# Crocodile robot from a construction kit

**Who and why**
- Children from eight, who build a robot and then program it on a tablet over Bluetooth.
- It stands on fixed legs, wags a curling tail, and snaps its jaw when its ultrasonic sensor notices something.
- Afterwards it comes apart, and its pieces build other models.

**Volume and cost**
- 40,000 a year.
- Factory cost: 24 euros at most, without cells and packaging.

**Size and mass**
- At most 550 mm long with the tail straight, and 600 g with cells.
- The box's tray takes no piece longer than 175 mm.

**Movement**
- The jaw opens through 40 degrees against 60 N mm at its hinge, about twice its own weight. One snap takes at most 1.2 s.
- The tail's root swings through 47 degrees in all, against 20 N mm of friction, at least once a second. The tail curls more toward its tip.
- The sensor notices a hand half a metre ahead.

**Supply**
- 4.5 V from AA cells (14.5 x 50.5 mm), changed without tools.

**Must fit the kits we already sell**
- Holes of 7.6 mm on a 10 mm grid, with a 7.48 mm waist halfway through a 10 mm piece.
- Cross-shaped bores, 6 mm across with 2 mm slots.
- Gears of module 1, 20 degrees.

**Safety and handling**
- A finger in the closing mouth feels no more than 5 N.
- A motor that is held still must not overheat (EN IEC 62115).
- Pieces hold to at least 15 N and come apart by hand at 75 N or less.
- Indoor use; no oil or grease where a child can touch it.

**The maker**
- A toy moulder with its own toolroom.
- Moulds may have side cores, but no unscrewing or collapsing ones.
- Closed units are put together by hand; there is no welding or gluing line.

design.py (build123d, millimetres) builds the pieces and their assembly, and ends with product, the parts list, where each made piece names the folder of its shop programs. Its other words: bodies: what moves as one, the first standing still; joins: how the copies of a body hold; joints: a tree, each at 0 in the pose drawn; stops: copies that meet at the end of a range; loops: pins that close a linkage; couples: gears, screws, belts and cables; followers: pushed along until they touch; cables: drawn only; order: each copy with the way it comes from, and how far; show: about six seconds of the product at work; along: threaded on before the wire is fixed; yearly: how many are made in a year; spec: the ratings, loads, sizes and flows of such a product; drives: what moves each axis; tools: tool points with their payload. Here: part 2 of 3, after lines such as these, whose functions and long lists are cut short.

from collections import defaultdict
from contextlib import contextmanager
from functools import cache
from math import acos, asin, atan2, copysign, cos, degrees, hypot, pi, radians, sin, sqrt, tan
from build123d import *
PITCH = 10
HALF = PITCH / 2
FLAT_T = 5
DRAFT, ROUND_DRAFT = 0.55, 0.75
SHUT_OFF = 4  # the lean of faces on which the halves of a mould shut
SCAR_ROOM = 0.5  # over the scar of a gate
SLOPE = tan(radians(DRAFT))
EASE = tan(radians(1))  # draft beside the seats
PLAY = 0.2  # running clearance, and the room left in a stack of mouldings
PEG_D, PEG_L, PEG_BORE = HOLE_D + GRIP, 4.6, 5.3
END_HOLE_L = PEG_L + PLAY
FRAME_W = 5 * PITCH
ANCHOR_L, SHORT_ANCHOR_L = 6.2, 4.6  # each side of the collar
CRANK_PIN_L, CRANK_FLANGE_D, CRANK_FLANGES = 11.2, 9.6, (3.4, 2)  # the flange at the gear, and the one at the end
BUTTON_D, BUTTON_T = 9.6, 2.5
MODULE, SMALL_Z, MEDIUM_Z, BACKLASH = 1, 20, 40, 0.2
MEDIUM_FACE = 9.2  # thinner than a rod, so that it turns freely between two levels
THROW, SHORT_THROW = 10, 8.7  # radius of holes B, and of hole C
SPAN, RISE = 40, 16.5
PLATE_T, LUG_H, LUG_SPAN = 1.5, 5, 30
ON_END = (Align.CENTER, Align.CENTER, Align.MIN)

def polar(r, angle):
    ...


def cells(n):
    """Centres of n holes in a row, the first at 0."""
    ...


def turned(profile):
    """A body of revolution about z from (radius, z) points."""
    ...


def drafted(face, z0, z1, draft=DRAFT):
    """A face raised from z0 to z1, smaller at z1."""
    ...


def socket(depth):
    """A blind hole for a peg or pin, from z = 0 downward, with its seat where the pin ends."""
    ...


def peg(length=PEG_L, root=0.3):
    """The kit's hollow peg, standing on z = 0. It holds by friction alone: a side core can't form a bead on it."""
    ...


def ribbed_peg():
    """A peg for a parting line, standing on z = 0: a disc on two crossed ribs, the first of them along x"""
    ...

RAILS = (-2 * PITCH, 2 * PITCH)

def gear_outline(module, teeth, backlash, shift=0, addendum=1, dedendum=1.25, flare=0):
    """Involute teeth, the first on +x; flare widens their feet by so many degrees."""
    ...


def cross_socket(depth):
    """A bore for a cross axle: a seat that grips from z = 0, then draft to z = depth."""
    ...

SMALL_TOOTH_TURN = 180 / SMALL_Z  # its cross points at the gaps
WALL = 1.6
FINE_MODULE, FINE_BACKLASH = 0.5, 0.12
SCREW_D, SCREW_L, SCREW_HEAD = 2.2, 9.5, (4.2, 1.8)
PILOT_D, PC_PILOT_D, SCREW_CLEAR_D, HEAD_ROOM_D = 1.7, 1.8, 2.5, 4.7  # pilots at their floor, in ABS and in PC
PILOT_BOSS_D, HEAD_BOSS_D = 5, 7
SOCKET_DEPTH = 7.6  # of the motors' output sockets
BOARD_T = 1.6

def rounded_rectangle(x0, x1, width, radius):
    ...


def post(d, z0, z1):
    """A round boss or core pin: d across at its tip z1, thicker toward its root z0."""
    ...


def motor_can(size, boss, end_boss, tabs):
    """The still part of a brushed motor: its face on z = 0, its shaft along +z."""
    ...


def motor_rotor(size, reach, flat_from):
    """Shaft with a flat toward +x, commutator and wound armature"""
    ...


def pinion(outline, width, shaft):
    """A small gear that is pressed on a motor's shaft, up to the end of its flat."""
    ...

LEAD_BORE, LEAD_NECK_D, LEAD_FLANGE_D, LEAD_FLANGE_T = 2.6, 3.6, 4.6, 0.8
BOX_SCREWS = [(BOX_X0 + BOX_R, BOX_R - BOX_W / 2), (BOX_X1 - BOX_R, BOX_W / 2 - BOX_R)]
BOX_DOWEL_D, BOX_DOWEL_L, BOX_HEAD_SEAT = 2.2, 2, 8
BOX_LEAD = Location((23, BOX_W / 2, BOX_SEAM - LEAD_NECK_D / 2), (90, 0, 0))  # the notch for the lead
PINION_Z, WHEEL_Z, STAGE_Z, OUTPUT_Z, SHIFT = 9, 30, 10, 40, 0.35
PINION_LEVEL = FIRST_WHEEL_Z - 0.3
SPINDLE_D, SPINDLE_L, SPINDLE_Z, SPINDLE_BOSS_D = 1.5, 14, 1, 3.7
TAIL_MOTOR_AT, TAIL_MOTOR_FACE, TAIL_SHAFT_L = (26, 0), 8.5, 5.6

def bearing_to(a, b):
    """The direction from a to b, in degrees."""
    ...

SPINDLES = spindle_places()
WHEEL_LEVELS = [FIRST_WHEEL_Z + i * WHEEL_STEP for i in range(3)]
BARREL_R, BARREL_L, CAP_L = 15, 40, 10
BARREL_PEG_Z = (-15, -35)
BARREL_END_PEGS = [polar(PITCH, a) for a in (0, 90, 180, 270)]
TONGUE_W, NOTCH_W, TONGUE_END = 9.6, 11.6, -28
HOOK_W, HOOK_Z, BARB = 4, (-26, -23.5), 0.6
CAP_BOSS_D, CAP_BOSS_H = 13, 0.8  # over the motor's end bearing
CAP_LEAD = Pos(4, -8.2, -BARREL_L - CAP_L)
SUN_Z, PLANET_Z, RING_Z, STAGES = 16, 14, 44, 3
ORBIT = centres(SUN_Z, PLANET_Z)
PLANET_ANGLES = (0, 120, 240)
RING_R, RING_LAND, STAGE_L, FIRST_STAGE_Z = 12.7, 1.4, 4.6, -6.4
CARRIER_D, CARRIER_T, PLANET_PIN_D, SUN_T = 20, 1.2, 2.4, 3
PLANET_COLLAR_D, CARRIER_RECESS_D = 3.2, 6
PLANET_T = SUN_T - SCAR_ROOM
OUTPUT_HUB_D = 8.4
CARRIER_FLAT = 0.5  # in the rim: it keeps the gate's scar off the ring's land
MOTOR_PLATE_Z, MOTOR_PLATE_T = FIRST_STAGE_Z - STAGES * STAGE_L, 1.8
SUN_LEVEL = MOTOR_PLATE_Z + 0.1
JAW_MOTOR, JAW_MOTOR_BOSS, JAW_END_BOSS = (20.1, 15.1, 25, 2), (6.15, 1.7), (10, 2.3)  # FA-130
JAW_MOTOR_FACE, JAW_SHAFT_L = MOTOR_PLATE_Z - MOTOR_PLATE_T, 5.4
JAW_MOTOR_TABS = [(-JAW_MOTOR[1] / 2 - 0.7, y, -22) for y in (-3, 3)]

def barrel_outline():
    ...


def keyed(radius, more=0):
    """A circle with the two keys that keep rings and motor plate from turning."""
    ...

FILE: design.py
@cache
def make_barrel_housing():
    with BuildPart() as body:
        with BuildSketch():
            add(barrel_outline())
        extrude(amount=-BARREL_L)
        add(drafted(keyed(RING_R, PLAY / 2 + SLOPE * (BARREL_L + FIRST_STAGE_Z)), -BARREL_L, FIRST_STAGE_Z), mode=Mode.SUBTRACT)
        add(post(2 * RING_R - 1.8, FIRST_STAGE_Z - 1, -WALL), mode=Mode.SUBTRACT)
        Cylinder((OUTPUT_HUB_D + PLAY) / 2, 2 * WALL + 1, mode=Mode.SUBTRACT)
        with BuildSketch(Plane.XZ):  # notches for the cap's tongues, windows for its hooks
            with Locations((0, -BARREL_L)):
                Rectangle(NOTCH_W, 2 * (BARREL_L + TONGUE_END))
            with Locations((0, sum(HOOK_Z) / 2)):
                Rectangle(HOOK_W + 2 * PLAY, HOOK_Z[1] - HOOK_Z[0] + 2 * PLAY)
        extrude(amount=BARREL_R + 1, both=True, mode=Mode.SUBTRACT)
        with Locations([Pos(x, y) for x, y in BARREL_END_PEGS] + [Location((0, way * BARREL_R, BARREL_PEG_Z[0]), (-90 * way, 0, 0)) for way in (1, -1)]):
            add(peg())
            add(turned([(0, -0.5), (PEG_BORE / 2 + 0.5, -0.5), (PEG_BORE / 2 + 0.5, 0.8), (PEG_BORE / 2 - 0.6, 0.3), (0, 0.3)]))
        with Locations([Location((way * BARREL_R, 0, z), (0, 90 * way, 0)) for way in (1, -1) for z in BARREL_PEG_Z]):
            add(ribbed_peg())
    return body.part


def cap_hooks(end):
    back, root = RING_R + 0.05, HOOK_W / 2 + EASE * (HOOK_Z[1] - end)
    barb = [(back, HOOK_Z[0]), (back + BARB + 0.2, HOOK_Z[0]), (back + BARB + 0.2, HOOK_Z[0] + 0.5), (back - 0.2, HOOK_Z[1])]
    with BuildPart() as hooks:
        with BuildSketch(Plane.YZ):
            Polygon((11.1, end + 0.6), (12.4, end + 3), (13.2, -BARREL_L - 1), (13.2, TONGUE_END - 0.2), (back, TONGUE_END - 0.2), *barb, (11.5, HOOK_Z[1]), align=None)
            mirror(about=Plane.YZ)
        extrude(amount=HOOK_W, both=True)
        with BuildSketch(Plane.XZ):
            Polygon((-root, end), (root, end), (HOOK_W / 2, HOOK_Z[1]), (-HOOK_W / 2, HOOK_Z[1]), align=None)
        extrude(amount=BARREL_R, both=True, mode=Mode.INTERSECT)
    return hooks.part


@cache
def make_barrel_cap():
    """Clear; it holds the motor's end and snaps into the housing."""
    end, motor_end = -BARREL_L - CAP_L, JAW_MOTOR_FACE - JAW_MOTOR[2] - PLAY
    with BuildPart() as body:
        for z, factor in ((-BARREL_L, 1), (end + 2.5, 0.975)):
            with BuildSketch(Plane.XY.offset(z)):
                add(barrel_outline().face().scale(factor, about=(0, 0, 0)))
        loft(ruled=True)
        add(turned([(0, end - CAP_BOSS_H), (CAP_BOSS_D / 2 - CAP_BOSS_H, end - CAP_BOSS_H), (CAP_BOSS_D / 2, end), (11.8, end), (13.7, end + 2.5), (0, end + 2.5)]))
        add(turned([(0, motor_end - JAW_END_BOSS[1] - 0.1), (5.1, motor_end - JAW_END_BOSS[1] - 0.1), (5.1, end + WALL), (11.4, end + WALL), (12.2, end + 3.2), (12.4, -BARREL_L + 0.1), (0, -BARREL_L + 0.1)]), mode=Mode.SUBTRACT)
        add(turned([(5.1, end + 0.5), (6.4, end + 0.5), (6.3, motor_end), (5.1, motor_end)]))
        with BuildSketch(Plane.YZ):  # tongues
            Polygon((12.5, -BARREL_L - 1), (BARREL_R - 0.1, -BARREL_L - 1), (BARREL_R, -BARREL_L), (BARREL_R, TONGUE_END - 0.1), (12.7, TONGUE_END - 0.1), align=None)
            mirror(about=Plane.YZ)
        extrude(amount=TONGUE_W / 2, both=True)
        add(cap_hooks(end))
        with Locations([Location((0, way * BARREL_R, BARREL_PEG_Z[1]), (-90 * way, 0, 0)) for way in (1, -1)]):
            add(peg())
        with Locations(CAP_LEAD):
            Cylinder(LEAD_NECK_D / 2, 2 * WALL + 1, mode=Mode.SUBTRACT)
    return body.part


@cache
def make_ring_gear():
    """One stage: a plain land for the carrier below z = 0, then the teeth."""
    with BuildPart() as body:
        add(drafted(keyed(RING_R), -STAGE_L, 0))
        with BuildSketch(Plane.XY.offset(-RING_LAND)):
            add(gear_outline(FINE_MODULE, RING_Z, -FINE_BACKLASH, addendum=1.25, dedendum=0.6))
        extrude(amount=-STAGE_L, mode=Mode.SUBTRACT)
        Cylinder((CARRIER_D + PLAY) / 2, 2 * STAGE_L, mode=Mode.SUBTRACT)
    return body.part


@cache
def make_planet():
    with BuildPart() as body:
        with BuildSketch():
            add(gear_outline(FINE_MODULE, PLANET_Z, FINE_BACKLASH))
            Circle((PLANET_PIN_D + PLAY) / 2, mode=Mode.SUBTRACT)
        extrude(amount=PLANET_T)
    return body.part


def sun_outline():
    return gear_outline(FINE_MODULE, SUN_Z, FINE_BACKLASH, addendum=0.9)


def carrier_plate():
    """A disc just under z = 0 with three planet pins below it."""
    r, collar, seat = PLANET_PIN_D / 2, PLANET_COLLAR_D / 2, -0.1 - CARRIER_T - SCAR_ROOM
    with BuildPart() as body:
        with BuildSketch(Plane.XY.offset(-0.1)):
            Circle(CARRIER_D / 2)
            with Locations((-CARRIER_D / 2, 0)):
                Rectangle(2 * CARRIER_FLAT, CARRIER_D, mode=Mode.SUBTRACT)
        extrude(amount=-CARRIER_T)
        with Locations([polar(ORBIT, a) for a in PLANET_ANGLES]):
            add(turned([(0, -1), (collar, -1), (collar, seat), (r, seat), (r, 0.6 - STAGE_L), (r - 0.3, 0.3 - STAGE_L), (0, 0.3 - STAGE_L)]))
    return body.part


@cache
def make_carrier():
    """It bears the sun of the next stage."""
    with BuildPart() as body:
        add(carrier_plate())
        with BuildSketch(Plane.XY.offset(-0.1)):
            add(sun_outline())
        extrude(amount=SUN_T)
        add(post(3.4, -STAGE_L, STAGE_L), mode=Mode.SUBTRACT)
        with Locations((0, 0, -0.1 - CARRIER_T)):
            Cylinder(CARRIER_RECESS_D / 2, 2 * SCAR_ROOM, mode=Mode.SUBTRACT)
    return body.part


@cache
def make_output_carrier():
    hub, top = OUTPUT_HUB_D / 2, -FIRST_STAGE_Z - 0.2
    with BuildPart() as body:
        add(carrier_plate())
        add(turned([(0, -0.5), (hub + 1, -0.5), (hub + 0.9, top - WALL + 0.1), (hub, top - WALL + 0.1), (hub, top), (0, top)]))
        with Locations((0, 0, -RING_LAND)):
            add(cross_socket(SOCKET_DEPTH + 0.2), mode=Mode.SUBTRACT)
    return body.part


@cache
def make_sun_pinion():
    return pinion(sun_outline(), SUN_T, JAW_MOTOR[3])


@cache
def make_motor_plate():
    """Closes the gearbox, centres the motor and holds it by its flats."""
    with BuildPart() as body:
        with BuildSketch():
            add(keyed(RING_R))
            Circle(JAW_MOTOR_BOSS[0] / 2 + 0.05, mode=Mode.SUBTRACT)
            with Locations((0, RING_R)):  # a flat keeps the gate's scar off the housing
                Rectangle(2 * RING_R, 2 * SCAR_ROOM, mode=Mode.SUBTRACT)
        extrude(amount=-MOTOR_PLATE_T)
        with BuildSketch(Plane.XY.offset(-MOTOR_PLATE_T)):
            with Locations([(0, way * (JAW_MOTOR[1] / 2 + 0.75)) for way in (1, -1)]):
                Rectangle(PITCH, 1.3)
        extrude(amount=-2.8)
    return body.part


@cache
def make_jaw_motor():
    return motor_can(JAW_MOTOR, JAW_MOTOR_BOSS, JAW_END_BOSS, JAW_MOTOR_TABS)


@cache
def make_jaw_rotor():
    return motor_rotor(JAW_MOTOR, JAW_SHAFT_L, SUN_LEVEL - JAW_MOTOR_FACE)


# ---------------------------------------------------------------- battery box: origin at the front of its underside
BAT_L, BAT_W, BAT_H, BAT_R, BAT_EDGE_R, BAT_FRONT_R = 90, 50, 20, 2.5, 3, 1.6
BAT_SLOT = (0.8, 5, 1.2)  # in the seam at the rear end: depth, width, height
BASE_H, BASE_T, BAT_PARTING = 3, 1.4, 10
BAT_STANDOFF, BAT_FEET = 2, [(x, y) for x in (56, 86) for y in RAILS]  # the pegs under the base
BAT_SIDE_PEGS = (35, 55)
BAT_END_SOCKETS = [Location((BAT_L, y, BAT_PARTING), (0, 90, 0)) for y in (-PITCH, PITCH)]
LID_X, LID_Z, LID_T = 28, 14.5, 1.2
BAY_X0, BAY_X1, BAY_HALF, BAY_FLOOR, BAY_TOP = 28.2, 84, 21.8, 4.1, 17
RAIL_Y, GROOVE_Y, GROOVE_TOP = 23.6, 22.9, 15.9
LID_HOOKS, LID_HOOK_L, LID_INNER = (35, 74), 6, RAIL_Y + 0.15
LID_SLIDE, LID_LAP = 2.8, 2.4  # slid back this far, the lid can be lifted off; so much of each hook lies under its rail
LID_OVERRUN = 1.4  # it still lifts off this much further back
THUMB_X, THUMB_D, THUMB_W, THUMB_H = 46, 15, 1.2, 0.8  # the ring on the lid that a thumb pushes
LID_NOTCH = (2.2, 32)  # lets it slide with a motor close behind the box
LID_TAB = (2.2, 4, BAY_TOP + 0.2, BAT_H - WALL - 0.1)  # length, width, underside, top
CATCH_X, CATCH_T, CATCH_W, CATCH_TOP, BARB_H = 86.3, 1, 6, 18.65, 0.55
CELL_D, CELL_L, CELL_PITCH = 14.3, 50.3, 14.5  # AA, IEC LR6
CELL_Z = BAY_FLOOR + CELL_D / 2
CONTACT_T, CONTACT_W, CONTACT_H, CONTACT_TAB = 0.4, 7.6, 12.8, (2.6, 2.6)
CONTACT_LAP, CONTACT_RIB = 0.8, 1.2  # the ribs stand 0.8 proud of a contact: the shortest plus pole (1.0) reaches it, a minus pole doesn't
SPRING_D, SPRING_WIRE, SPRING_FREE = 5, 0.45, 8
SPRING_L = BAY_X1 - BAY_X0 - 2 * CONTACT_T - CELL_L
PORT_X, PORT_PITCH, PORT_D = 15.5, 15.5, 8
PORTS = [(PORT_X, y) for y in (-PORT_PITCH, 0, PORT_PITCH)]
BOARD_Z, BOARD_X0, BOARD_X1, BOARD_W = 7, 2.2, 26, 45.6
BOARD_SCREWS, BOARD_RESTS = [(5.6, y) for y in (-19.4, 19.4)], [(23.4, y) for y in (-20.2, 20.2)]
BOARD_HOLE_D, LEAD_HOLE_D = 2.4, 1
LAMP, LAMP_SPOT_D, LAMP_SKIN = (16.6, 9.6), 2.2, 0.9  # it glows through a thin spot of the top
REAR_SCREW, REAR_HEAD_SEAT, FRONT_HEAD_SEAT = (86.4, 0), 1.9, BOARD_Z - 1.4
REAR_POCKETS = [(87, y, w) for way in (1, -1) for y, w in ((way * 18.4, 6.2), (way * 4, 1.8))]
PORT_PINS = {2: [(0, -1.6), (0, 1.6)], 4: [(x, y) for x in (-1.3, 1.3) for y in (-1.3, 1.3)]}
PORT_POLES = (2, 4, 2)
SUPPLY_PADS = [(23.4, -14.5), (23.4, 14.5)]
BAY_ENDS = [Pos(BAY_X0, 0), Pos(BAY_X1, 0) * Rot(Z=180)]  # the two ends of the cell bay are alike


def battery_outline(inset=0):
    return rounded_rectangle(inset, BAT_L - inset, BAT_W - 2 * inset, max(BAT_R - inset, 0.8))


@cache
def battery_skin():
    """Body and lid as one solid."""
    with BuildPart() as body:
        add(drafted(battery_outline(), BAT_PARTING, BAT_H))
        add(drafted(battery_outline(), BAT_PARTING, BASE_H))
        with BuildSketch(Plane.YZ) as section:
            with Locations((0, BAT_H / 2 - HALF)):
                Rectangle(BAT_W + 0.3, BAT_H + PITCH)
            fillet(section.vertices().group_by(Axis.Y)[-1], BAT_EDGE_R + 0.2)
        extrude(amount=BAT_L + 1, both=True, mode=Mode.INTERSECT)
        with BuildSketch(Plane.XZ) as side:
            with Locations((-0.15, BAT_H)):
                Rectangle(BAT_L + 1, BAT_H, align=(Align.MIN, Align.MAX))
            fillet(side.vertices().sort_by_distance((0, BAT_H))[0], BAT_FRONT_R + 0.2)
        extrude(amount=BAT_W, both=True, mode=Mode.INTERSECT)
    return body.part


@cache
def make_battery_body():
    rib = CONTACT_W / 2 - CONTACT_LAP
    with BuildPart() as body:
        add(battery_skin())
        with BuildSketch(Plane.YZ.offset(LID_X)):  # room for the lid, and the rails that its hooks run under
            Polygon((0, BAY_TOP), (RAIL_Y, BAY_TOP), (RAIL_Y, GROOVE_TOP), (GROOVE_Y, GROOVE_TOP), (GROOVE_Y, LID_Z), (BAT_W, LID_Z), (BAT_W, 2 * BAT_H), (0, 2 * BAT_H), align=None)
            mirror(about=Plane.YZ)
        extrude(amount=BAT_L, mode=Mode.SUBTRACT)
        lean = SLOPE * (BAT_H - BAY_FLOOR)
        add(drafted(rounded_rectangle(BAY_X0 - lean, BAY_X1 + lean, 2 * (BAY_HALF + lean), 0.5), BAT_H, BAY_FLOOR), mode=Mode.SUBTRACT)
        add(drafted(rounded_rectangle(WALL, BAY_X0 - WALL, BAT_W - 2 * WALL, 1), BASE_H, BAT_H - WALL - 1.2), mode=Mode.SUBTRACT)
        add(drafted(rounded_rectangle(WALL + 0.2, BAY_X0 - WALL - 0.2, BAT_W - 2 * WALL - 2, 1), BAT_H - WALL - 1.3, BAT_H - WALL), mode=Mode.SUBTRACT)
        with BuildSketch(Plane.YZ.offset(BAY_X0 + 8)):  # ridges between the cells
            with Locations([(way * CELL_PITCH / 2, BAY_FLOOR + 1) for way in (1, -1)]):
                Trapezoid(3.6, 2.4, 63)
        extrude(amount=BAY_X1 - BAY_X0 - 16)
        for end in BAY_ENDS:  # ribs whose slots take the contacts
            with BuildSketch(Plane(end).offset(BAY_FLOOR - 0.2)):
                for y0, y1 in ((-BAY_HALF - 0.5, -CELL_PITCH - rib), (rib - CELL_PITCH, -rib), (CELL_PITCH + rib, BAY_HALF + 0.5)):
                    with Locations((CONTACT_RIB / 2 - 0.25, (y0 + y1) / 2)):
                        Rectangle(CONTACT_RIB + 0.5, y1 - y0)
            extrude(amount=CONTACT_H, taper=DRAFT)
            with BuildSketch(Plane(end).offset(BAY_TOP)):
                for y, width in ((-CELL_PITCH, CONTACT_W), (CELL_PITCH / 2, CELL_PITCH + CONTACT_W)):
                    with Locations((CONTACT_T / 2 - 0.03, y)):
                        Rectangle(CONTACT_T + 0.2, width + 0.16)
            extrude(amount=BAY_FLOOR - BAY_TOP, taper=DRAFT, mode=Mode.SUBTRACT)
            with Locations(end * Pos(0.7, -CELL_PITCH, BAY_FLOOR - 0.5)):
                Box(1.4, CONTACT_TAB[0] + 0.6, 2, mode=Mode.SUBTRACT)
        with Locations([(BAY_X0 - 1, way * CELL_PITCH / 2, sum(LID_TAB[2:]) / 2) for way in (1, -1)]):
            Box(3, LID_TAB[1] + 0.6, LID_TAB[3] - LID_TAB[2] + 0.2, mode=Mode.SUBTRACT)
        with Locations((CATCH_X + CATCH_T / 2, 0, BAY_TOP - 0.2)):
            Box(CATCH_T, CATCH_W, CATCH_TOP - BAY_TOP + 0.2, align=ON_END)
        gap = LID_HOOK_L - LID_LAP + LID_SLIDE + LID_OVERRUN  # in the rails, for the hooks to drop through
        with Locations([(x - LID_HOOK_L / 2 + LID_LAP + gap / 2, way * (GROOVE_Y + 1), GROOVE_TOP - 0.1) for x in LID_HOOKS for way in (1, -1)]):
            Box(gap, 2, HALF, align=ON_END, mode=Mode.SUBTRACT)
        with Locations((BAT_L, 0, BASE_H)):
            Box(2 * BAT_SLOT[0], BAT_SLOT[1], 2 * BAT_SLOT[2], mode=Mode.SUBTRACT)
        with Locations((*LAMP, BAT_H - WALL - 0.1)):
            Cylinder(LAMP_SPOT_D / 2, WALL + 0.1 - LAMP_SKIN, align=ON_END, mode=Mode.SUBTRACT)
        with BuildSketch(Plane.XY.offset(BASE_H)):
            for x, y, width in REAR_POCKETS:
                with Locations((x, y)):
                    Rectangle(3.4, width)
        extrude(amount=BAY_TOP - BASE_H - WALL, taper=DRAFT, mode=Mode.SUBTRACT)
        with Locations(BOARD_SCREWS):
            add(post(PILOT_BOSS_D - 0.4, BAT_H - 1, BOARD_Z + BOARD_T))
            add(post(PILOT_D, BOARD_Z, FRONT_HEAD_SEAT + SCREW_L + 1.5), mode=Mode.SUBTRACT)
        with Locations(REAR_SCREW):
            add(post(PILOT_D, BASE_H - 0.1, REAR_HEAD_SEAT + SCREW_L + 1.5), mode=Mode.SUBTRACT)
        with Locations([(x, y, BAT_H) for x, y in PORTS]):
            Cylinder(PORT_D / 2, 2 * WALL + 1, mode=Mode.SUBTRACT)
        with Locations(BAT_END_SOCKETS):
            add(socket(END_HOLE_L), mode=Mode.SUBTRACT)
        with Locations([Location((x, way * BAT_W / 2, BAT_PARTING), (-90 * way, 0, 0)) for x in BAT_SIDE_PEGS for way in (1, -1)]):
            add(ribbed_peg())
    return body.part


def lid_windows():
    """The openings through which the mould reaches the lid's hooks"""
    floor, inner, outer = GROOVE_TOP - 0.15, GROOVE_Y - 0.1, BAT_W / 2 + 1
    with BuildPart() as windows:
        with BuildSketch(Plane.XY.offset(floor)):
            with Locations([(x, way * (inner + outer) / 2) for x in LID_HOOKS for way in (1, -1)]):
                Rectangle(LID_HOOK_L + 0.2, outer - inner)
        extrude(amount=HALF, taper=-SHUT_OFF)
        with BuildSketch(Plane.YZ):  # the skirt stays whole below the windows
            Polygon((LID_INNER + 0.05, LID_Z), (BAT_W, LID_Z), (BAT_W, BAY_TOP), (LID_INNER + 0.1, BAY_TOP), align=None)
            mirror(about=Plane.YZ)
        extrude(amount=BAT_L, mode=Mode.SUBTRACT)
    return windows.part


@cache
def make_battery_lid():
    inner = LID_INNER
    with BuildPart() as body:
        add(battery_skin())
        with Locations((LID_X + 0.1, 0, LID_Z + 0.1)):
            Box(BAT_L, 2 * BAT_W, BAT_H, align=(Align.MIN, Align.CENTER, Align.MIN), mode=Mode.INTERSECT)
        with BuildSketch(Plane.YZ) as section:
            Polygon((inner + 0.06, LID_Z), (inner, BAT_H - LID_T), (-inner, BAT_H - LID_T), (-inner - 0.06, LID_Z), align=None)
            fillet(section.vertices().group_by(Axis.Y)[-1], BAT_EDGE_R - LID_T)
        extrude(amount=BAT_L + 1, mode=Mode.SUBTRACT)
        for way in (1, -1):
            near, far = CATCH_W / 2 + 0.4, inner + 0.15  # the rear wall leaves a gap for the catch
            with Locations((BAT_L - LID_NOTCH[0] - LID_T / 2, way * (near + far) / 2, BAY_TOP + 0.15)):
                Box(LID_T, far - near, BAT_H - LID_T - BAY_TOP - 0.05, align=ON_END)
            with Locations([(x, way * (GROOVE_Y + 0.75), LID_Z + 0.1) for x in LID_HOOKS]):
                Box(LID_HOOK_L, 1.2, GROOVE_TOP - LID_Z - 0.25, align=ON_END)
            with BuildSketch(Plane.XZ.offset(way * CELL_PITCH / 2)):
                length, width, under, top = LID_TAB
                Polygon((LID_X - length, under), (LID_X + 2, under), (LID_X + 2.1, BAT_H - 1), (LID_X + 0.1, BAT_H - 1), (LID_X + 0.1, top), (LID_X - length, top), align=None)
            extrude(amount=LID_TAB[1] / 2, both=True)
        with Locations((THUMB_X, 0, BAT_H)):
            r = THUMB_D / 2
            add(turned([(r - THUMB_W, -0.1), (r, -0.1), (r - 0.2, THUMB_H), (r - THUMB_W + 0.2, THUMB_H)]))
        add(lid_windows(), mode=Mode.SUBTRACT)
        with Locations((BAT_L, 0, LID_Z)):
            Box(2 * LID_NOTCH[0], LID_NOTCH[1], PITCH, align=ON_END, mode=Mode.SUBTRACT)
        with BuildSketch(Plane.XZ):  # the barb that drops in ahead of the catch; its 45 degree ramp lets go under a thumb
            roof, low = BAT_H - LID_T + 0.1, CATCH_TOP - BARB_H
            rear = CATCH_X - 0.1 - BARB_H
            Polygon((rear - 1.1, roof), (rear - 0.2, low), (rear, low), (rear + roof - low, roof), align=None)
        extrude(amount=CATCH_W / 2 - 0.5, both=True)
    return body.part


@cache
def make_battery_base():
    with BuildPart() as body:
        add(drafted(battery_outline(), BASE_H, 0))
        add(drafted(battery_outline(WALL), BASE_H, BASE_T, 4), mode=Mode.SUBTRACT)
        with Locations(BOARD_SCREWS):
            add(post(HEAD_BOSS_D, 1, BOARD_Z))
            add(post(HEAD_ROOM_D, -1, FRONT_HEAD_SEAT), mode=Mode.SUBTRACT)
            add(post(SCREW_CLEAR_D, FRONT_HEAD_SEAT - 0.1, BOARD_Z + 0.1), mode=Mode.SUBTRACT)
        with Locations(BOARD_RESTS):
            add(post(2.6, 1, BOARD_Z))
        with Locations(REAR_SCREW):
            add(post(HEAD_BOSS_D - 0.4, 1, BASE_H))
            add(post(HEAD_ROOM_D, -1, REAR_HEAD_SEAT), mode=Mode.SUBTRACT)
            add(post(SCREW_CLEAR_D, REAR_HEAD_SEAT - 0.1, BASE_H + 0.1), mode=Mode.SUBTRACT)
        with Locations([(x, y) for x, y, width in REAR_POCKETS[::2]]):
            add(post(3.1, 1, BASE_H + 2))
        with BuildSketch():
            with Locations(BAT_FEET):
                Circle(HALF - 0.2)
                Circle(PEG_BORE / 2 - 0.1, mode=Mode.SUBTRACT)
            add(battery_outline(0.05), mode=Mode.INTERSECT)
        extrude(amount=-BAT_STANDOFF, taper=1)
        with Locations([Location((x, y, -BAT_STANDOFF), (180, 0, 0)) for x, y in BAT_FEET]):
            add(peg(root=0))
    return body.part


CONTACT_R, CONTACT_EYE_D, CONTACT_EYE = 0.8, 1, (0, 1 - CONTACT_TAB[1])  # the eye stands clear of the body's underside
SPRING_SEAT_D, SPRING_SEAT_H = SPRING_D - 2 * SPRING_WIRE - 0.05, 0.7  # a drawn collar inside the spring's end coil
MINUS_SEAT, BRIDGE_SEAT = (0, CONTACT_H / 2), (CELL_PITCH / 2, CONTACT_H / 2)


def contact_outline(width, tab=False):
    """Corners (x, y, radius) of a contact; y = 0 stands on the bay's floor."""
    w, (t, drop) = width / 2, CONTACT_TAB
    foot = [(-t / 2, 0, 0.3), (-t / 2, -drop, 0.6), (t / 2, -drop, 0.6), (t / 2, 0, 0.3)] if tab else []
    return [(-w, 0, CONTACT_R), *foot, (w, 0, CONTACT_R), (w, CONTACT_H, CONTACT_R), (-w, CONTACT_H, CONTACT_R)]


def contact(width, tab=False, seat=None):
    corners = contact_outline(width, tab)
    with BuildPart() as body:
        with BuildSketch() as flat:
            Polygon(*[(x, y) for x, y, radius in corners], align=None)
            for x, y, radius in corners:
                fillet(flat.vertices().sort_by_distance((x, y))[0], radius)
            if tab:
                with Locations(CONTACT_EYE):
                    Circle(CONTACT_EYE_D / 2, mode=Mode.SUBTRACT)
        extrude(amount=CONTACT_T)
        if seat:
            with Locations(seat):
                Cylinder(SPRING_SEAT_D / 2, CONTACT_T + SPRING_SEAT_H, align=ON_END)
                Cylinder((SPRING_SEAT_D - CONTACT_T) / 2, CONTACT_T + SPRING_SEAT_H, align=ON_END, mode=Mode.SUBTRACT)
    return body.part


@cache
def make_bridge_contact():
    return contact(CELL_PITCH + CONTACT_W, seat=BRIDGE_SEAT)


@cache
def make_minus_contact():
    return contact(CONTACT_W, tab=True, seat=MINUS_SEAT)


@cache
def make_end_contact():
    return contact(CONTACT_W, tab=True)


@cache
def make_contact_spring():
    outer = SPRING_D / 2
    return turned([(outer - SPRING_WIRE, 0), (outer, 0), (outer, SPRING_L), (outer - SPRING_WIRE, SPRING_L)])


@cache
def make_cell():
    r, shoulder = CELL_D / 2, CELL_L - 1.2
    return turned([(0, 0), (r - 0.4, 0), (r, 0.5), (r, shoulder - 0.5), (r - 0.4, shoulder), (2.55, shoulder), (2.55, CELL_L), (0, CELL_L)])


# The control board lies parts down, so its y is the box's -y.
CONTROL_LEADS = [(x + dx, y + dy) for (x, y), poles in zip(PORTS, PORT_POLES) for dx, dy in PORT_PINS[poles]] + SUPPLY_PADS


def bare_board(outline, screws, leads):
    with BuildPart() as body:
        with BuildSketch():
            add(outline)
            with Locations(screws):
                Circle(BOARD_HOLE_D / 2, mode=Mode.SUBTRACT)
            with Locations(leads):
                Circle(LEAD_HOLE_D / 2, mode=Mode.SUBTRACT)
        extrude(amount=BOARD_T)
    return body.part


BOARD_R = 1.5


@cache
def make_control_board():
    return bare_board(rounded_rectangle(BOARD_X0, BOARD_X1, BOARD_W, BOARD_R), BOARD_SCREWS, CONTROL_LEADS)


PLUG_D, PLUG_NOSE_D, PLUG_NOSE_L, PLUG_FLAT = 10.2, 7.4, 8, 6.4
SOCKET_H = BAT_H - WALL - PLAY - BOARD_Z - BOARD_T
PLUG_KEYWAYS, KEYWAY_H = [(0, 2), (130, 1), (-130, 1)], 0.8  # angle and width of each
LEAD_D, LEAD_L = 0.8, 3


def plug_nose(poles):
    """A motor's has a flat, the sensor's three keyways: neither enters the other's socket."""
    with BuildSketch() as section:
        Circle(PLUG_NOSE_D / 2)
        for angle, width in PLUG_KEYWAYS if poles == 4 else [(0, PITCH)]:
            floor = PLUG_NOSE_D / 2 - KEYWAY_H if poles == 4 else PLUG_FLAT - PLUG_NOSE_D / 2
            with Locations(Location(polar(floor, angle), angle)):
                Rectangle(PITCH, width, align=(Align.MIN, Align.CENTER), mode=Mode.SUBTRACT)
    return section.sketch


def board_socket(poles):
    with BuildPart() as body:
        Cylinder(HALF - 0.2, SOCKET_H, align=ON_END)
        with BuildSketch(Plane.XY.offset(SOCKET_H)):
            add(plug_nose(poles))
        extrude(amount=WALL - PLUG_NOSE_L, mode=Mode.SUBTRACT)
        with BuildSketch():
            with Locations(PORT_PINS[poles]):
                Circle(LEAD_D / 2)
        extrude(amount=-LEAD_L)
    return body.part


def plug(poles, body_l, tail_d, tail_l):
    """A plug as moulded on its lead; it stands on z = 0, its nose below."""
    r, t, top = PLUG_D / 2, tail_d / 2, body_l + tail_l
    with BuildPart() as body:
        add(turned([(0, 0), (r - 0.5, 0), (r - 0.5, 1.2), (r, 1.6), (r, body_l - 0.8), (t, body_l), (t, top - 0.6), (t - 0.6, top), (0, top)]))
        with BuildSketch():
            add(plug_nose(poles))
        extrude(amount=-PLUG_NOSE_L)
    return body.part


MOTOR_PLUG, SENSOR_PLUG = (14.5, 7.6, 6), (19, 7, 1.6)
PLUG_SLOT, PLUG_SLOT_Z = (0.8, 3, 0.7), 8  # in the front of a motor's plug: depth, width, height

PLUG_DIMPLE, PLUG_DIMPLE_Z = (2.6, 1), 13  # in the side of the sensor's: diameter, depth


@cache
def make_motor_socket():
    return board_socket(2)


@cache
def make_sensor_socket():
    return board_socket(4)


@cache
def make_motor_plug():
    with BuildPart() as body:
        add(plug(2, *MOTOR_PLUG))
        with Locations((-PLUG_D / 2, 0, PLUG_SLOT_Z)):
            Box(2 * PLUG_SLOT[0], *PLUG_SLOT[1:], mode=Mode.SUBTRACT)
    return body.part


@cache
def make_sensor_plug():
    with BuildPart() as body:
        add(plug(4, *SENSOR_PLUG))
        with Locations(Location((0, -PLUG_D / 2, PLUG_DIMPLE_Z), (90, 0, 0))):
            Cylinder(PLUG_DIMPLE[0] / 2, 2 * PLUG_DIMPLE[1], mode=Mode.SUBTRACT)
    return body.part


# ---------------------------------------------------------------- sensor: it looks along +z, its seam on z = 0, its top toward +y
SENSOR_W, SENSOR_H, FACE_L, SHELL_L, SENSOR_WALL = 56, 34, 13, 34, 2.2
FACE_EDGE, SHELL_EDGE = 3.5, 4
SHELL_INSIDE_R = 2
EYE_Y, EYE_MOUTH_D, EYE_D, EYE_DEPTH = 13.5, 19, 12, 4.2
EYES = [(-EYE_Y, 0), (EYE_Y, 0)]
BROW = [(0, 5), (12, 13), (11, 15.2), (-11, 15.2), (-12, 13)]
BROW_TIP, BROW_L = [(0, 6), (1.6, 7), (1.2, 8.6), (-1.2, 8.6), (-1.6, 7)], 4.5
LIP_T, LIP_L = 1.15, 1.6
SENSOR_PEG_Z = -11
SENSOR_PEGS = [Location((x, SENSOR_H / 2, SENSOR_PEG_Z), (-90, 0, 0)) for x in (-PITCH, PITCH)]
TRANSDUCER_D, TRANSDUCER_L, TRANSDUCER_PINS = 12.6, 9.5, (-2.5, 2.5)
TRANSDUCER_FRONT = FACE_L - EYE_DEPTH - 1
SENSOR_BOARD_Z = TRANSDUCER_FRONT - PLAY - TRANSDUCER_L  # the side that the transducers stand on
SENSOR_BOARD_W, SENSOR_BOARD_H, SENSOR_BOARD_R = 46, 24, 9
SENSOR_SCREWS = [(0, -8.6), (0, 8.6)]
SENSOR_HEAD_SEAT = SENSOR_BOARD_Z - BOARD_T - 1.6
SENSOR_CABLE_PADS = [(x, 0) for x in (-3.3, -1.1, 1.1, 3.3)]
SENSOR_CABLE_D, GROMMET_D, GROMMET_BARB = 4, 5.6, 0.5


def sensor_outline(inset=0):
    with BuildSketch() as outline:
        SlotOverall(SENSOR_W - 2 * inset, SENSOR_H - 2 * inset)
    return outline.sketch


@cache
def make_sensor_face():
    throat, mouth = FACE_L - EYE_DEPTH, EYE_MOUTH_D / 2
    with BuildPart() as body:
        add(drafted(sensor_outline(), 0, FACE_L, 1.5))
        chamfer(body.edges().group_by(Axis.Z)[-1], FACE_EDGE)
        with BuildPart(mode=Mode.SUBTRACT) as room:
            add(drafted(sensor_outline(SENSOR_WALL), 0, FACE_L - SENSOR_WALL, 1.5))
            chamfer(room.edges().group_by(Axis.Z)[-1], FACE_EDGE - 1.2)
        with BuildSketch():
            add(sensor_outline(SENSOR_WALL - LIP_T + PLAY / 2))
            add(sensor_outline(SENSOR_WALL), mode=Mode.SUBTRACT)
        extrude(amount=-LIP_L)
        with BuildSketch(Plane.XY.offset(FACE_L - 1.8)):  # the pointed brow
            Polygon(*BROW, align=None)
        with BuildSketch(Plane.XY.offset(FACE_L + BROW_L)):
            Polygon(*BROW_TIP, align=None)
        loft(ruled=True)
        with Locations(EYES):
            add(turned([(0, throat - 3.4), (TRANSDUCER_D / 2 + 1.3, throat - 3.4), (TRANSDUCER_D / 2 + 1.4, throat - 0.5), (mouth + 0.8, FACE_L - 1.6), (0, FACE_L - 1.6)]))
            add(turned([(0, 0), (TRANSDUCER_D / 2 + PLAY, 0), (TRANSDUCER_D / 2 + PLAY / 2, TRANSDUCER_FRONT), (EYE_D / 2, TRANSDUCER_FRONT), (EYE_D / 2, throat),
                        (mouth, FACE_L), (mouth + 0.5, FACE_L + 0.5), (0, FACE_L + 0.5)]), mode=Mode.SUBTRACT)
        with Locations(SENSOR_SCREWS):
            add(post(PILOT_BOSS_D - 0.6, FACE_L - 1.5, SENSOR_BOARD_Z))
            add(post(PILOT_D, SENSOR_BOARD_Z - 0.1, FACE_L - 2), mode=Mode.SUBTRACT)
    return body.part


@cache
def make_sensor_shell():
    board_back = SENSOR_BOARD_Z - BOARD_T
    with BuildPart() as body:
        add(drafted(sensor_outline(), 0, -SHELL_L))
        chamfer(body.edges().group_by(Axis.Z)[0], SHELL_EDGE)
        with BuildPart(mode=Mode.SUBTRACT) as room:
            add(drafted(sensor_outline(SENSOR_WALL), 0, SENSOR_WALL - SHELL_L))
            chamfer(room.edges().group_by(Axis.Z)[0], SHELL_EDGE - 1.2)
            fillet([edge for edge in room.edges().filter_by(Plane.XY) if edge.center().Z < -SHELL_L / 2], SHELL_INSIDE_R)
        add(drafted(sensor_outline(SENSOR_WALL - LIP_T), 0, -LIP_L - 0.1), mode=Mode.SUBTRACT)
        with Locations(SENSOR_SCREWS):
            add(turned([(0, 1 - SHELL_L), (5.2, 1 - SHELL_L), (HEAD_BOSS_D / 2, board_back), (0, board_back)]))
            add(turned([(0, -SHELL_L - 1), (3.8, -SHELL_L - 1), (HEAD_ROOM_D / 2, SENSOR_HEAD_SEAT), (SCREW_CLEAR_D / 2, SENSOR_HEAD_SEAT),
                        (SCREW_CLEAR_D / 2, 0), (0, 0)]), mode=Mode.SUBTRACT)
        with Locations((0, 0, -SHELL_L)):
            Cylinder(GROMMET_D / 2, 2 * SENSOR_WALL + 1, mode=Mode.SUBTRACT)
        with Locations(SENSOR_PEGS):
            add(peg(root=0.6))
    return body.part


SENSOR_LEADS = [(x + dx, y) for x, y in EYES for dx in TRANSDUCER_PINS] + SENSOR_CABLE_PADS


@cache
def make_sensor_board():
    return bare_board(rounded_rectangle(-SENSOR_BOARD_W / 2, SENSOR_BOARD_W / 2, SENSOR_BOARD_H, SENSOR_BOARD_R), SENSOR_SCREWS, SENSOR_LEADS)


@cache
def make_transducer():
    with BuildPart() as body:
        Cylinder(TRANSDUCER_D / 2, TRANSDUCER_L, align=ON_END)
        with BuildSketch():
            with Locations([(x, 0) for x in TRANSDUCER_PINS]):
                Circle(LEAD_D / 2)
        extrude(amount=-LEAD_L)
    return body.part


@cache
def make_grommet():
    """The strain relief, moulded on the cable: its flange lies outside, below z = 0, its barb inside."""
    bore, r, inside = SENSOR_CABLE_D / 2 + 0.05, GROMMET_D / 2, SENSOR_WALL + 0.1
    return turned([(bore, -HALF), (bore + 0.5, -HALF), (r + 0.4, -1), (r + 1.2, -1), (r + 1.2, 0), (r, 0), (r, inside), (r + GROMMET_BARB, inside),
                   (r - 0.2, inside + 1.5), (bore, inside + 1.5)])


# ================================================================ the crocodile
DECK = LUG_H + RISE + 3 * PITCH  # top of the chassis; its first frame begins at x = 0
AXLES = DECK + 3 * HALF  # height of the jaw's hinge and drive
FRAMES = [("Square frame", 0), ("Square frame", 50), ("Short frame", 100), ("Square frame", 200)]
LOWER_TEETH, UPPER_TEETH = (5, 35, 65), (-110, -80, -50)
HINGE_X, CRANK_X, IDLER_X, BARREL_X, TAIL_CRANK_X, TAIL_X = 105, 135, 165, 185, 225, 245
BARREL_FACE_Y, BATTERY_X, SENSOR_PEG_X = 15, 119, 5
JAW_OPEN, TAIL_SWING, TIP_SWING = 26, -22.5, -26
JAW_FRAME_X, EYE_X, BROW_X, MOLAR_X, LEVER_X = -115, -20, -90, -35, -90  # along the jaw, from its hinge
TAIL_GEARS, TIP_X, TAIL_TIE_X = (30, 50, 70), 90, 50  # along each link of the tail, from its pivot
# Legs: first hole of the hip rod, hip, heading of the leg from the snout's direction, turn of the foot
LEGS = [(105, 105, 31, -6), (225, 245, 56, -4)]

STANCE = Rot(Z=90)  # it is built along x, snout first, and stands with its tail toward +y

X, Y, Z = Vector(1, 0, 0), Vector(0, 1, 0), Vector(0, 0, 1)
PLACES, BODIES, JOINS, ORDER = defaultdict(list), defaultdict(list, chassis=[]), [], []
benches = [ORDER]


def at(x, y, z, axis=Z, along=None):
    """A place whose z is the axis of a piece's holes, and whose x runs along the piece."""
    return Plane((x, y, z), x_dir=along or (Y if abs(axis.X) else X), z_dir=axis).location


def point(place, x=0, y=0, z=0):
    return [round(v, 3) for v in (place * Pos(x, y, z)).position]


def way_of(place, way):
    return [round(v, 5) for v in (place * Pos(way)).position - place.position]


def standing(vector, digits=3):
    """A point or a direction as it lies when the crocodile stands."""
    return [round(v, digits) + 0.0 for v in (STANCE * Pos(Vector(vector))).position]


def copy(piece, place, body="chassis", into=(), join="press"):
    PLACES[piece].append(STANCE * place)
    name = f"{piece}-{len(PLACES[piece])}"
    BODIES[body].append(name)
    JOINS.extend([name, other, join] for other in ([into] if isinstance(into, str) else into))
    return name


def put(names, way=None, travel=20):
    benches[-1].append({"put": names, "from": standing(way, 5), "travel": travel} if way else {"put": names})


def fit(piece, place, way=None, into=(), body="chassis", join="press", travel=20):
    """Adds a copy that comes from the given way (in its own frame) and is joined to others."""
    name = copy(piece, place, body, into, join)
    put([name], way and way_of(place, way), travel)
    return name


def pins(places, into, body="chassis", piece="Anchor pin"):
    """Pushes pins into a piece, each from its own +z."""
    return [fit(piece, place, Z, into, body, travel=12) for place in places]


@contextmanager
def aside(name, way, travel=40):
    """What is fitted within is built as a group, which then comes from the given way."""
    benches.append([])
    yield
    steps = benches.pop()
    benches[-1].append({"group": name, "steps": steps})
    put(["@" + name], way, travel)


def meshed(turn, teeth, other_teeth, toward):
    """Where a tooth of the other gear points, if one of this gear points to turn."""
    return toward + 180 + 180 / other_teeth - (turn - toward) * teeth / other_teeth


# ---------------------------------------------------------------- chassis and lower jaw
frames = []
for piece, x in FRAMES:
    frames.append(fit(piece, at(x, 0, DECK - HALF), X if frames else None, frames[-1:]))
fit("Grey rod 5", at(-HALF, RAILS[0], DECK - HALF, X), -Z, frames[0])
for x in LOWER_TEETH:
    pins([at(x, y, DECK) for y in RAILS], frames[x // FRAME_W])

# ---------------------------------------------------------------- legs
for (first, hip_x, heading, foot_turn), frame_copy in zip(LEGS, frames[2:]):
    for side, plate in ((-1, "Left plate"), (1, "Right plate")):
        y = side * RAILS[1]
        held = pins([at(first + x, y, DECK - PITCH, -Z) for x in cells(3) if first + x != hip_x], frame_copy)
        hip = fit("Grey round rod 3", at(first, y, DECK - 3 * HALF), -Z, held)
        held = pins([at(hip_x, y, DECK - 2 * PITCH, -Z)], hip)
        leg = Pos(hip_x, y, LUG_H) * Rot(Z=-side * heading) * Pos(-SPAN, 0, 0)
        connector = fit("Diagonal connector", leg, -Z, held)
        held = pins([leg * Rot(X=180)], connector, piece="Short anchor pin")
        foot = Pos(*point(leg)[:2], 0) * Rot(Z=-side * foot_turn)
        path = [-Z * (SHORT_ANCHOR_L + 0.1), way_of(foot, Y * side * 4 * PITCH)]
        ORDER.append({"put": [copy(plate, foot, into=held)], "path": [standing(move) for move in path]})

# ---------------------------------------------------------------- sensor, under the snout
SENSOR = at(SENSOR_PEG_X + SENSOR_PEG_Z, 0, DECK - PITCH - SENSOR_H / 2, -X, -Y)
SENSOR_BOARD = SENSOR * Pos(Z=SENSOR_BOARD_Z) * Rot(X=180)
with aside("sensor", -Z):
    face = fit("Sensor face", SENSOR)
    transducers = [fit("Transducer", SENSOR * Pos(x, y, SENSOR_BOARD_Z), -Z) for x, y in EYES]
    fit("Sensor board", SENSOR_BOARD, Z, transducers, join="solder")
    with aside("sensor shell", way_of(SENSOR, -Z)):  # the cable goes in first, and its long cores are soldered to the board before the shell is closed
        shell = fit("Sensor shell", SENSOR)
        fit("Grommet", SENSOR * Pos(Z=-SHELL_L), -Z, shell, join="snap")
    for x, y in SENSOR_SCREWS:
        fit("Screw", SENSOR * Pos(x, y, SENSOR_HEAD_SEAT) * Rot(X=180), Z, travel=45)
JOINS.append([shell, frames[0], "press"])

# ---------------------------------------------------------------- tail: a fork swings the root, and gears that roll round a fixed one curl the next link
SUN = at(TAIL_X, 0, DECK, along=Y)
GEAR_LEVEL = MEDIUM_FACE + PLAY  # from a rod under a medium gear to a rod on top of it
ROOT = at(TAIL_X, 0, DECK + GEAR_LEVEL + HALF) * Rot(Z=TAIL_SWING)
CURL = MEDIUM_Z / SMALL_Z
KNUCKLE = ROOT * Pos(X=TAIL_GEARS[2]) * Rot(Z=CURL * TAIL_SWING)
MIDDLE = KNUCKLE * Pos(Z=PITCH + GEAR_LEVEL)
TIP = MIDDLE * Pos(TIP_X, 0, PITCH + PLAY) * Rot(Z=TIP_SWING)
SIDES = (-PITCH, PITCH)
root, middle = "tail root", "tail middle"
with aside("tail", Z):
    beam = fit("Rod 11", ROOT, body=root)
    held = pins([ROOT * at(PITCH, 0, HALF)], beam, root)
    tie = fit("White round rod 3", ROOT * at(PITCH, -PITCH, PITCH, along=Y), Z, held, root)
    forks = []
    for side in (-1, 1):
        y, out = side * PITCH, Y * side
        held = pins([ROOT * at(PITCH, y, HALF, -Z)], tie, root)
        with aside(f"fork {side:+}", -Z):
            forks.append(fit("White dual rod 5", ROOT * at(PITCH, y, 0, along=-X), body=root))
            cheek = fit("Cross rod", ROOT * at(2 * PITCH, y, 0, Y), X, forks[-1], root)
        JOINS.append([forks[-1], held[0], "press"])
        held = [pins([ROOT * at(x, 1.5 * y, 0, out)], rod_copy, root)[0] for x, rod_copy in ((0, forks[-1]), (3 * PITCH, cheek))]
        fit("Flat rod", ROOT * at(-PITCH, 1.5 * y + side * FLAT_T / 2, 0, out), Z, held, root)
    idlers = []
    for x, body, way in zip(TAIL_GEARS, ("tail idler 1", "tail idler 2"), (1, -1)):
        spin = ROOT * Pos(X=x) * Rot(Z=way * CURL * TAIL_SWING + (way < 0) * SMALL_TOOTH_TURN)
        held = fit("Shaft pin", spin * at(0, 0, -HALF, -Z), -Z, body=body)
        idlers.append(fit("Small gear", spin * Pos(Z=-3 * HALF), -Z, held, body))
    held = fit("Axle", KNUCKLE, Z, body=middle, travel=30)
    idlers.append(fit("Small gear", KNUCKLE * Pos(Z=-3 * HALF), -Z, held, middle))
    tail_gear = fit("Medium gear", KNUCKLE * Pos(Z=HALF), Z, held, middle)
    pivot = fit("Shaft pin", at(TAIL_X, 0, DECK + GEAR_LEVEL, -Z), -Z)
    sun_gear = fit("Medium gear", SUN, -Z, pivot)
    plugs = [fit("Shaft plug", SUN * Pos(X=x), -Z, sun_gear) for x in SIDES]
    held = pins([ROOT * at(x, 0, HALF) for x in (2 * PITCH, 4 * PITCH)], beam, root)
    saddle = fit("Grey round rod 3", ROOT * at(2 * PITCH, 0, PITCH), Z, held, root)
    held = [fit("Shaft plug", MIDDLE * at(x, 0, -HALF, -Z), -Z, tail_gear, middle) for x in (-THROW, THROW)]  # two, to carry the torque
    link = fit("Rod 11", MIDDLE * Pos(X=-PITCH), Z, held, middle)
    held = pins([MIDDLE * at(TAIL_TIE_X, 0, -HALF, -Z)], link, middle)
    tie = fit("White round rod 3", MIDDLE * at(TAIL_TIE_X, -PITCH, -PITCH, along=Y), -Z, held, middle)
    for y in SIDES:
        held = pins([MIDDLE * at(TAIL_TIE_X, y, -HALF)], tie, middle)
        pins([MIDDLE * at(0, y, HALF)], fit("Grey round rod 7", MIDDLE * Pos(Y=y), Z, held, middle), middle)
    CRESTS = [ROOT * at(TAIL_GEARS[2] - SPAN, 0, 3 * HALF), MIDDLE * at(PITCH, 0, HALF)]
    held = pins(CRESTS[:1], saddle, root)
    with aside("crest", Z):
        crest = fit("Diagonal connector", CRESTS[0], body=root)
        pins([CRESTS[0] * at(SPAN, 0, RISE, -Z)], crest, root, "Pivot pin")
    JOINS.append([crest, held[0], "press"])
    fit("Diagonal connector", CRESTS[1], Z, pins(CRESTS[1:], link, middle, "Short anchor pin"), middle)
    joint_pin, = pins([MIDDLE * at(TIP_X, 0, HALF)], link, middle, "Joint pin")
    tip = fit("Grey round rod 7", TIP, Z, joint_pin, "tail tip", "snap")
    tip_stop, = pins([TIP * at(PITCH, 0, -HALF, -Z)], tip, "tail tip")
JOINS += [[name, frames[3], "press"] for name in plugs]

# ---------------------------------------------------------------- jaw drive
PRESS_OFFSET = HALF + CRANK_FLANGE_D / 2  # from the lever's middle to the crank pin's
WINDOW_EDGE = (HALF - 0.1, 3 * HALF)  # behind and below the hinge: the jaw stops on it, 2 degrees past the top of the crank's stroke
JAW_MOST = degrees(atan2(*WINDOW_EDGE[::-1]) - asin((HALF + BUTTON_T) / hypot(*WINDOW_EDGE)))
JAW_CRANK_TURN = JAW_OPEN + degrees(asin(((CRANK_X - HINGE_X) * sin(radians(JAW_OPEN)) - PRESS_OFFSET) / THROW))
FAR_SIDE = FRAME_W / 2
FACE_IN = Pos(Z=PITCH) * Rot(X=180)  # the drive gears turn their crowns to the chassis, so that the far eye passes them
idler_turn = meshed(JAW_CRANK_TURN, MEDIUM_Z, SMALL_Z, 0)
output_turn = meshed(idler_turn, SMALL_Z, SMALL_Z, 0) - SMALL_TOOTH_TURN
BARREL = at(BARREL_X, BARREL_FACE_Y, AXLES, Y)
planetary = []  # for each stage, from the output back: carrier's body and copy, ring, planets
with aside("barrel motor", Z):
    housing = fit("Barrel housing", BARREL)
    turn, body = output_turn, "jaw output"
    for stage in range(STAGES):
        level = BARREL * Pos(Z=FIRST_STAGE_Z - stage * STAGE_L)
        carrier = fit("Carrier" if stage else "Output carrier", level * Rot(Z=turn), -Z, body=body, travel=45)
        ring = fit("Ring gear", level, -Z, travel=45)
        planets = []
        for k, angle in enumerate(turn + a for a in PLANET_ANGLES):
            spin = angle * (1 - RING_Z / PLANET_Z)
            place = level * Pos(*polar(ORBIT, angle), -RING_LAND - 0.1 - SCAR_ROOM - PLANET_T) * Rot(Z=spin)
            name = f"planet {stage + 1}{'abc'[k]}"
            planets.append((name, fit("Planet", place, -Z, body=name, travel=45), point(place)))
        planetary.append((body, carrier, ring, planets))
        turn, body = meshed(spin, PLANET_Z, SUN_Z, angle + 180), f"carrier {stage + 2}"
    JAW_CAN = BARREL * Pos(Z=JAW_MOTOR_FACE) * Rot(Z=90)
    with aside("jaw motor", -Y):
        jaw_motor, jaw_rotor = copy("Jaw motor", JAW_CAN), copy("Jaw rotor", JAW_CAN * Rot(Z=turn - 90), "jaw rotor")
        put([jaw_motor, jaw_rotor])
        fit("Motor plate", BARREL * Pos(Z=MOTOR_PLATE_Z), Z)
        sun_pinion = fit("Sun pinion", BARREL * Pos(Z=SUN_LEVEL) * Rot(Z=turn), Z, jaw_rotor, "jaw rotor")
    with aside("barrel cap", -Y, 30):  # the lead goes in first, and its long ends are soldered to the motor before the cap is snapped on
        cap = fit("Barrel cap", BARREL)
        fit("Lead grommet", BARREL * CAP_LEAD, -Z, cap, join="snap")
    JOINS.append([cap, housing, "snap"])
    front_post = fit("Cross rod", at(IDLER_X, RAILS[0], DECK + HALF, X, Z), -Z, housing)
    # The motor's four end pegs: the lower ties it to the far rail, the upper to the far back rod, and the other two carry the idler's rod
    far_foot, far_head = [fit("Angle converter", at(BARREL_X, RAILS[1], AXLES + way * PITCH, Y, Z * -way), Z, housing) for way in (-1, 1)]
    with aside("idler carrier", Y):
        idler_rod = fit("Black rod 5", at(IDLER_X - PITCH, RAILS[1], AXLES, Y))
        IDLER = at(IDLER_X, FAR_SIDE, AXLES, Y) * Rot(Z=idler_turn - SMALL_TOOTH_TURN)
        held = fit("Black shaft pin", IDLER, -Z, body="jaw idler")
        jaw_idler = fit("Small gear", IDLER * FACE_IN, -Z, held, "jaw idler")
    JOINS.append([idler_rod, housing, "press"])
    OUTPUT = at(BARREL_X, FAR_SIDE, AXLES, Y) * Rot(Z=output_turn)
    held = fit("Motor shaft", OUTPUT * Rot(X=180), -Z, planetary[0][1], "jaw output", travel=30)
    jaw_pinion = fit("Small gear", OUTPUT * FACE_IN, -Z, held, "jaw output")
    held = pins([at(IDLER_X, RAILS[0], DECK, -Z)], front_post)
JOINS += [[name, frames[2], "press"] for name in (cap, far_foot, *held)]

# ---------------------------------------------------------------- upper jaw: a see-saw that the crank pin opens and its weight shuts
JAW = at(HINGE_X, 0, AXLES) * Rot(Y=JAW_OPEN)
with aside("head", Z, 70):
    lever = fit("Long dual rod", JAW * Pos(X=LEVER_X), body="jaw")
    fit("Hinge pin", JAW * at(0, 0, 0, Y), Z, lever, "jaw", travel=25)
    jaw_stop = fit("Button pin", JAW * Pos(PITCH, 0, -HALF), -Z, lever, "jaw")  # keeps a lifted jaw's eye out of the drive gears
    nose = fit("Cross rod", JAW * Pos(X=LEVER_X - 3 * PITCH), -X, lever, "jaw")
    held = pins([JAW * at(EYE_X, HALF, 0, Y)], lever, "jaw")
    cube = fit("Angle converter", JAW * at(EYE_X, PITCH, 0, Y, -Z), Z, held, "jaw")
    held = pins([JAW * at(JAW_FRAME_X + HALF, 0, HALF)], nose, "jaw")
    jaw_frame = fit("Short frame", JAW * Pos(JAW_FRAME_X, 0, PITCH), Z, [cube, *held], "jaw")
    snout = fit("Grey rod 5", JAW * at(JAW_FRAME_X - HALF, RAILS[0], PITCH, X), -Z, jaw_frame, "jaw")
    for y, plate in zip(RAILS, ("Left plate", "Right plate")):
        pins([JAW * at(x, y, HALF, -Z) for x in UPPER_TEETH], jaw_frame, "jaw")
        fit("Two to one converter", JAW * Pos(MOLAR_X, y, HALF), -Z, jaw_frame, "jaw")
        held = pins([JAW * at(BROW_X + x, y, 3 * HALF) for x in (0, LUG_SPAN)], jaw_frame, "jaw")
        fit(plate, JAW * Pos(BROW_X, y, 3 * HALF), Z, held, "jaw")
    posts = [fit("Dual rod 3", at(HINGE_X, y, DECK + HALF, X, Z), Y * (-y / PITCH)) for y in SIDES]
    held = [pins([at(HINGE_X - HALF, y, DECK + HALF, -X)], name)[0] for y, name in zip(SIDES, posts)]
    jaw_rest = fit("Grey dual rod 5", at(HINGE_X - PITCH, RAILS[1], DECK + HALF, along=-Y), -Y, held, travel=10)
    for y, out in zip(RAILS, (-Y, Y)):
        cube = fit("Angle converter", JAW * at(EYE_X, y, 2 * PITCH, Y, Z), X, jaw_frame, "jaw")
        eye = JAW * Pos(EYE_X, 0, 2 * PITCH) * Rot(Y=-JAW_OPEN) * at(0, y + out.Y * HALF, 0, out, Z * out.Y)
        fit("Medium gear", eye, Z, pins([eye], cube, "jaw", "Shaft plug"), "jaw")
JOINS += [[name, frames[2], "press"] for name in posts]

CRANK = at(CRANK_X, RAILS[1], AXLES, Y) * Rot(Z=JAW_CRANK_TURN)
held_post = pins([at(CRANK_X, RAILS[1], DECK)], frames[2])
with aside("jaw crank", Z):
    crank_post = fit("Cross rod", at(CRANK_X, RAILS[1], DECK + HALF, Y, Z))
    crank_axle = fit("Axle", CRANK, Z, body="jaw crank", travel=30)
    crank_gear = fit("Medium gear", CRANK * at(0, 0, -HALF, -Z), Z, crank_axle, "jaw crank", travel=12)
    jaw_crank_pin = fit("Crank pin", CRANK * at(THROW, 0, -HALF - GEAR_LEVEL), -Z, crank_gear, "jaw crank", travel=10)
JOINS.append([crank_post, held_post[0], "press"])
jaw_wheel = fit("Medium gear", CRANK * Pos(Z=HALF + GEAR_LEVEL - PITCH) * FACE_IN, -Z, crank_axle, "jaw crank")

# ---------------------------------------------------------------- back: upper rods and the tail's motor
BACK = DECK + 4 * PITCH
FORK_ARM = TAIL_X - TAIL_CRANK_X
TAIL_MOST = degrees(asin(SHORT_THROW / FORK_ARM))  # the crank pin is in hole C, for a gentle return stroke
FORK_PIN = ROOT * Pos(X=-FORK_ARM * cos(radians(TAIL_SWING)) - sqrt(SHORT_THROW ** 2 - (FORK_ARM * sin(radians(TAIL_SWING))) ** 2))
TAIL_CRANK_TURN = bearing_to((TAIL_CRANK_X, 0), point(FORK_PIN))
BOX = at(TAIL_CRANK_X, 0, BACK)
TAIL_CRANK = BOX * Rot(Z=TAIL_CRANK_TURN)
TAIL_CAN = BOX * Pos(*TAIL_MOTOR_AT, TAIL_MOTOR_FACE) * Rot(X=180)
second_turn = meshed(TAIL_CRANK_TURN, OUTPUT_Z, STAGE_Z, bearing_to((0, 0), SPINDLES[1]))
first_turn = meshed(second_turn, WHEEL_Z, STAGE_Z, bearing_to(SPINDLES[1], SPINDLES[0]))
pinion_turn = meshed(first_turn, WHEEL_Z, PINION_Z, bearing_to(SPINDLES[0], TAIL_MOTOR_AT))

with aside("tail crank", Z):
    tail_crank_gear = fit("Medium gear", TAIL_CRANK * Pos(Z=-PITCH - GEAR_LEVEL) * Rot(Z=90), body="tail crank")
    fit("Crank pin", TAIL_CRANK * Pos(SHORT_THROW, 0, -PITCH - GEAR_LEVEL), -Z, tail_crank_gear, "tail crank")
held = pins([at(IDLER_X, RAILS[0], BACK - PITCH)], front_post)
back_rods = [fit("White round rod 7", at(IDLER_X, RAILS[0], BACK - HALF), Z, [cap, *held])]
held = pins([at(CRANK_X, RAILS[1], BACK - PITCH)], crank_post)
back_rods.append(fit("Black rod 11", at(CRANK_X, RAILS[1], BACK - HALF), Z, [far_head, *held]))  # ties the crank's post to the motor
held_post = pins([at(TAIL_CRANK_X, RAILS[0], BACK)], back_rods[0])
with aside("box motor", Z, 60):
    lower_case = fit("Box lower case", BOX)
    compounds = []
    for k, (spindle, level, turn) in enumerate(zip(SPINDLES, WHEEL_LEVELS, (first_turn, second_turn)), 1):
        fit("Spindle", BOX * Pos(*spindle, SPINDLE_Z), Z)
        compounds.append(fit("Compound gear", BOX * Pos(*spindle, level) * Rot(Z=turn), Z, body=f"tail stage {k}", travel=30))
    output_gear = fit("Output gear", TAIL_CRANK, Z, body="tail crank")
    with aside("tail motor", Z):
        tail_motor, tail_rotor = copy("Tail motor", TAIL_CAN), copy("Tail rotor", TAIL_CAN * Rot(Z=-pinion_turn), "tail rotor")
        put([tail_motor, tail_rotor])
        motor_pinion = fit("Motor pinion", BOX * Pos(*TAIL_MOTOR_AT, PINION_LEVEL) * Rot(Z=pinion_turn), -Z, tail_rotor, "tail rotor")
    fit("Lead grommet", BOX * BOX_LEAD, Y)
    upper_case = fit("Box upper case", BOX, Z, travel=25)
    for x, y in BOX_SCREWS:
        fit("Screw", BOX * at(x, y, BOX_HEAD_SEAT, -Z), Z)
    rear_post = fit("Cross rod", at(TAIL_CRANK_X, RAILS[0], BACK + HALF, Y, Z), -Z, upper_case)
    spine = fit("Grey round rod 7", at(BARREL_X - PITCH, 0, BACK - HALF), -Z, lower_case)  # it is also the crank's bearing
    tail_shaft = fit("Motor shaft", TAIL_CRANK * Pos(Z=-PITCH), -Z, output_gear, "tail crank")
JOINS += [[rear_post, held_post[0], "press"], [spine, housing, "press"], [tail_shaft, tail_crank_gear, "press"]]

# ---------------------------------------------------------------- battery box
BATTERY = at(BATTERY_X, 0, BACK + BAT_STANDOFF)
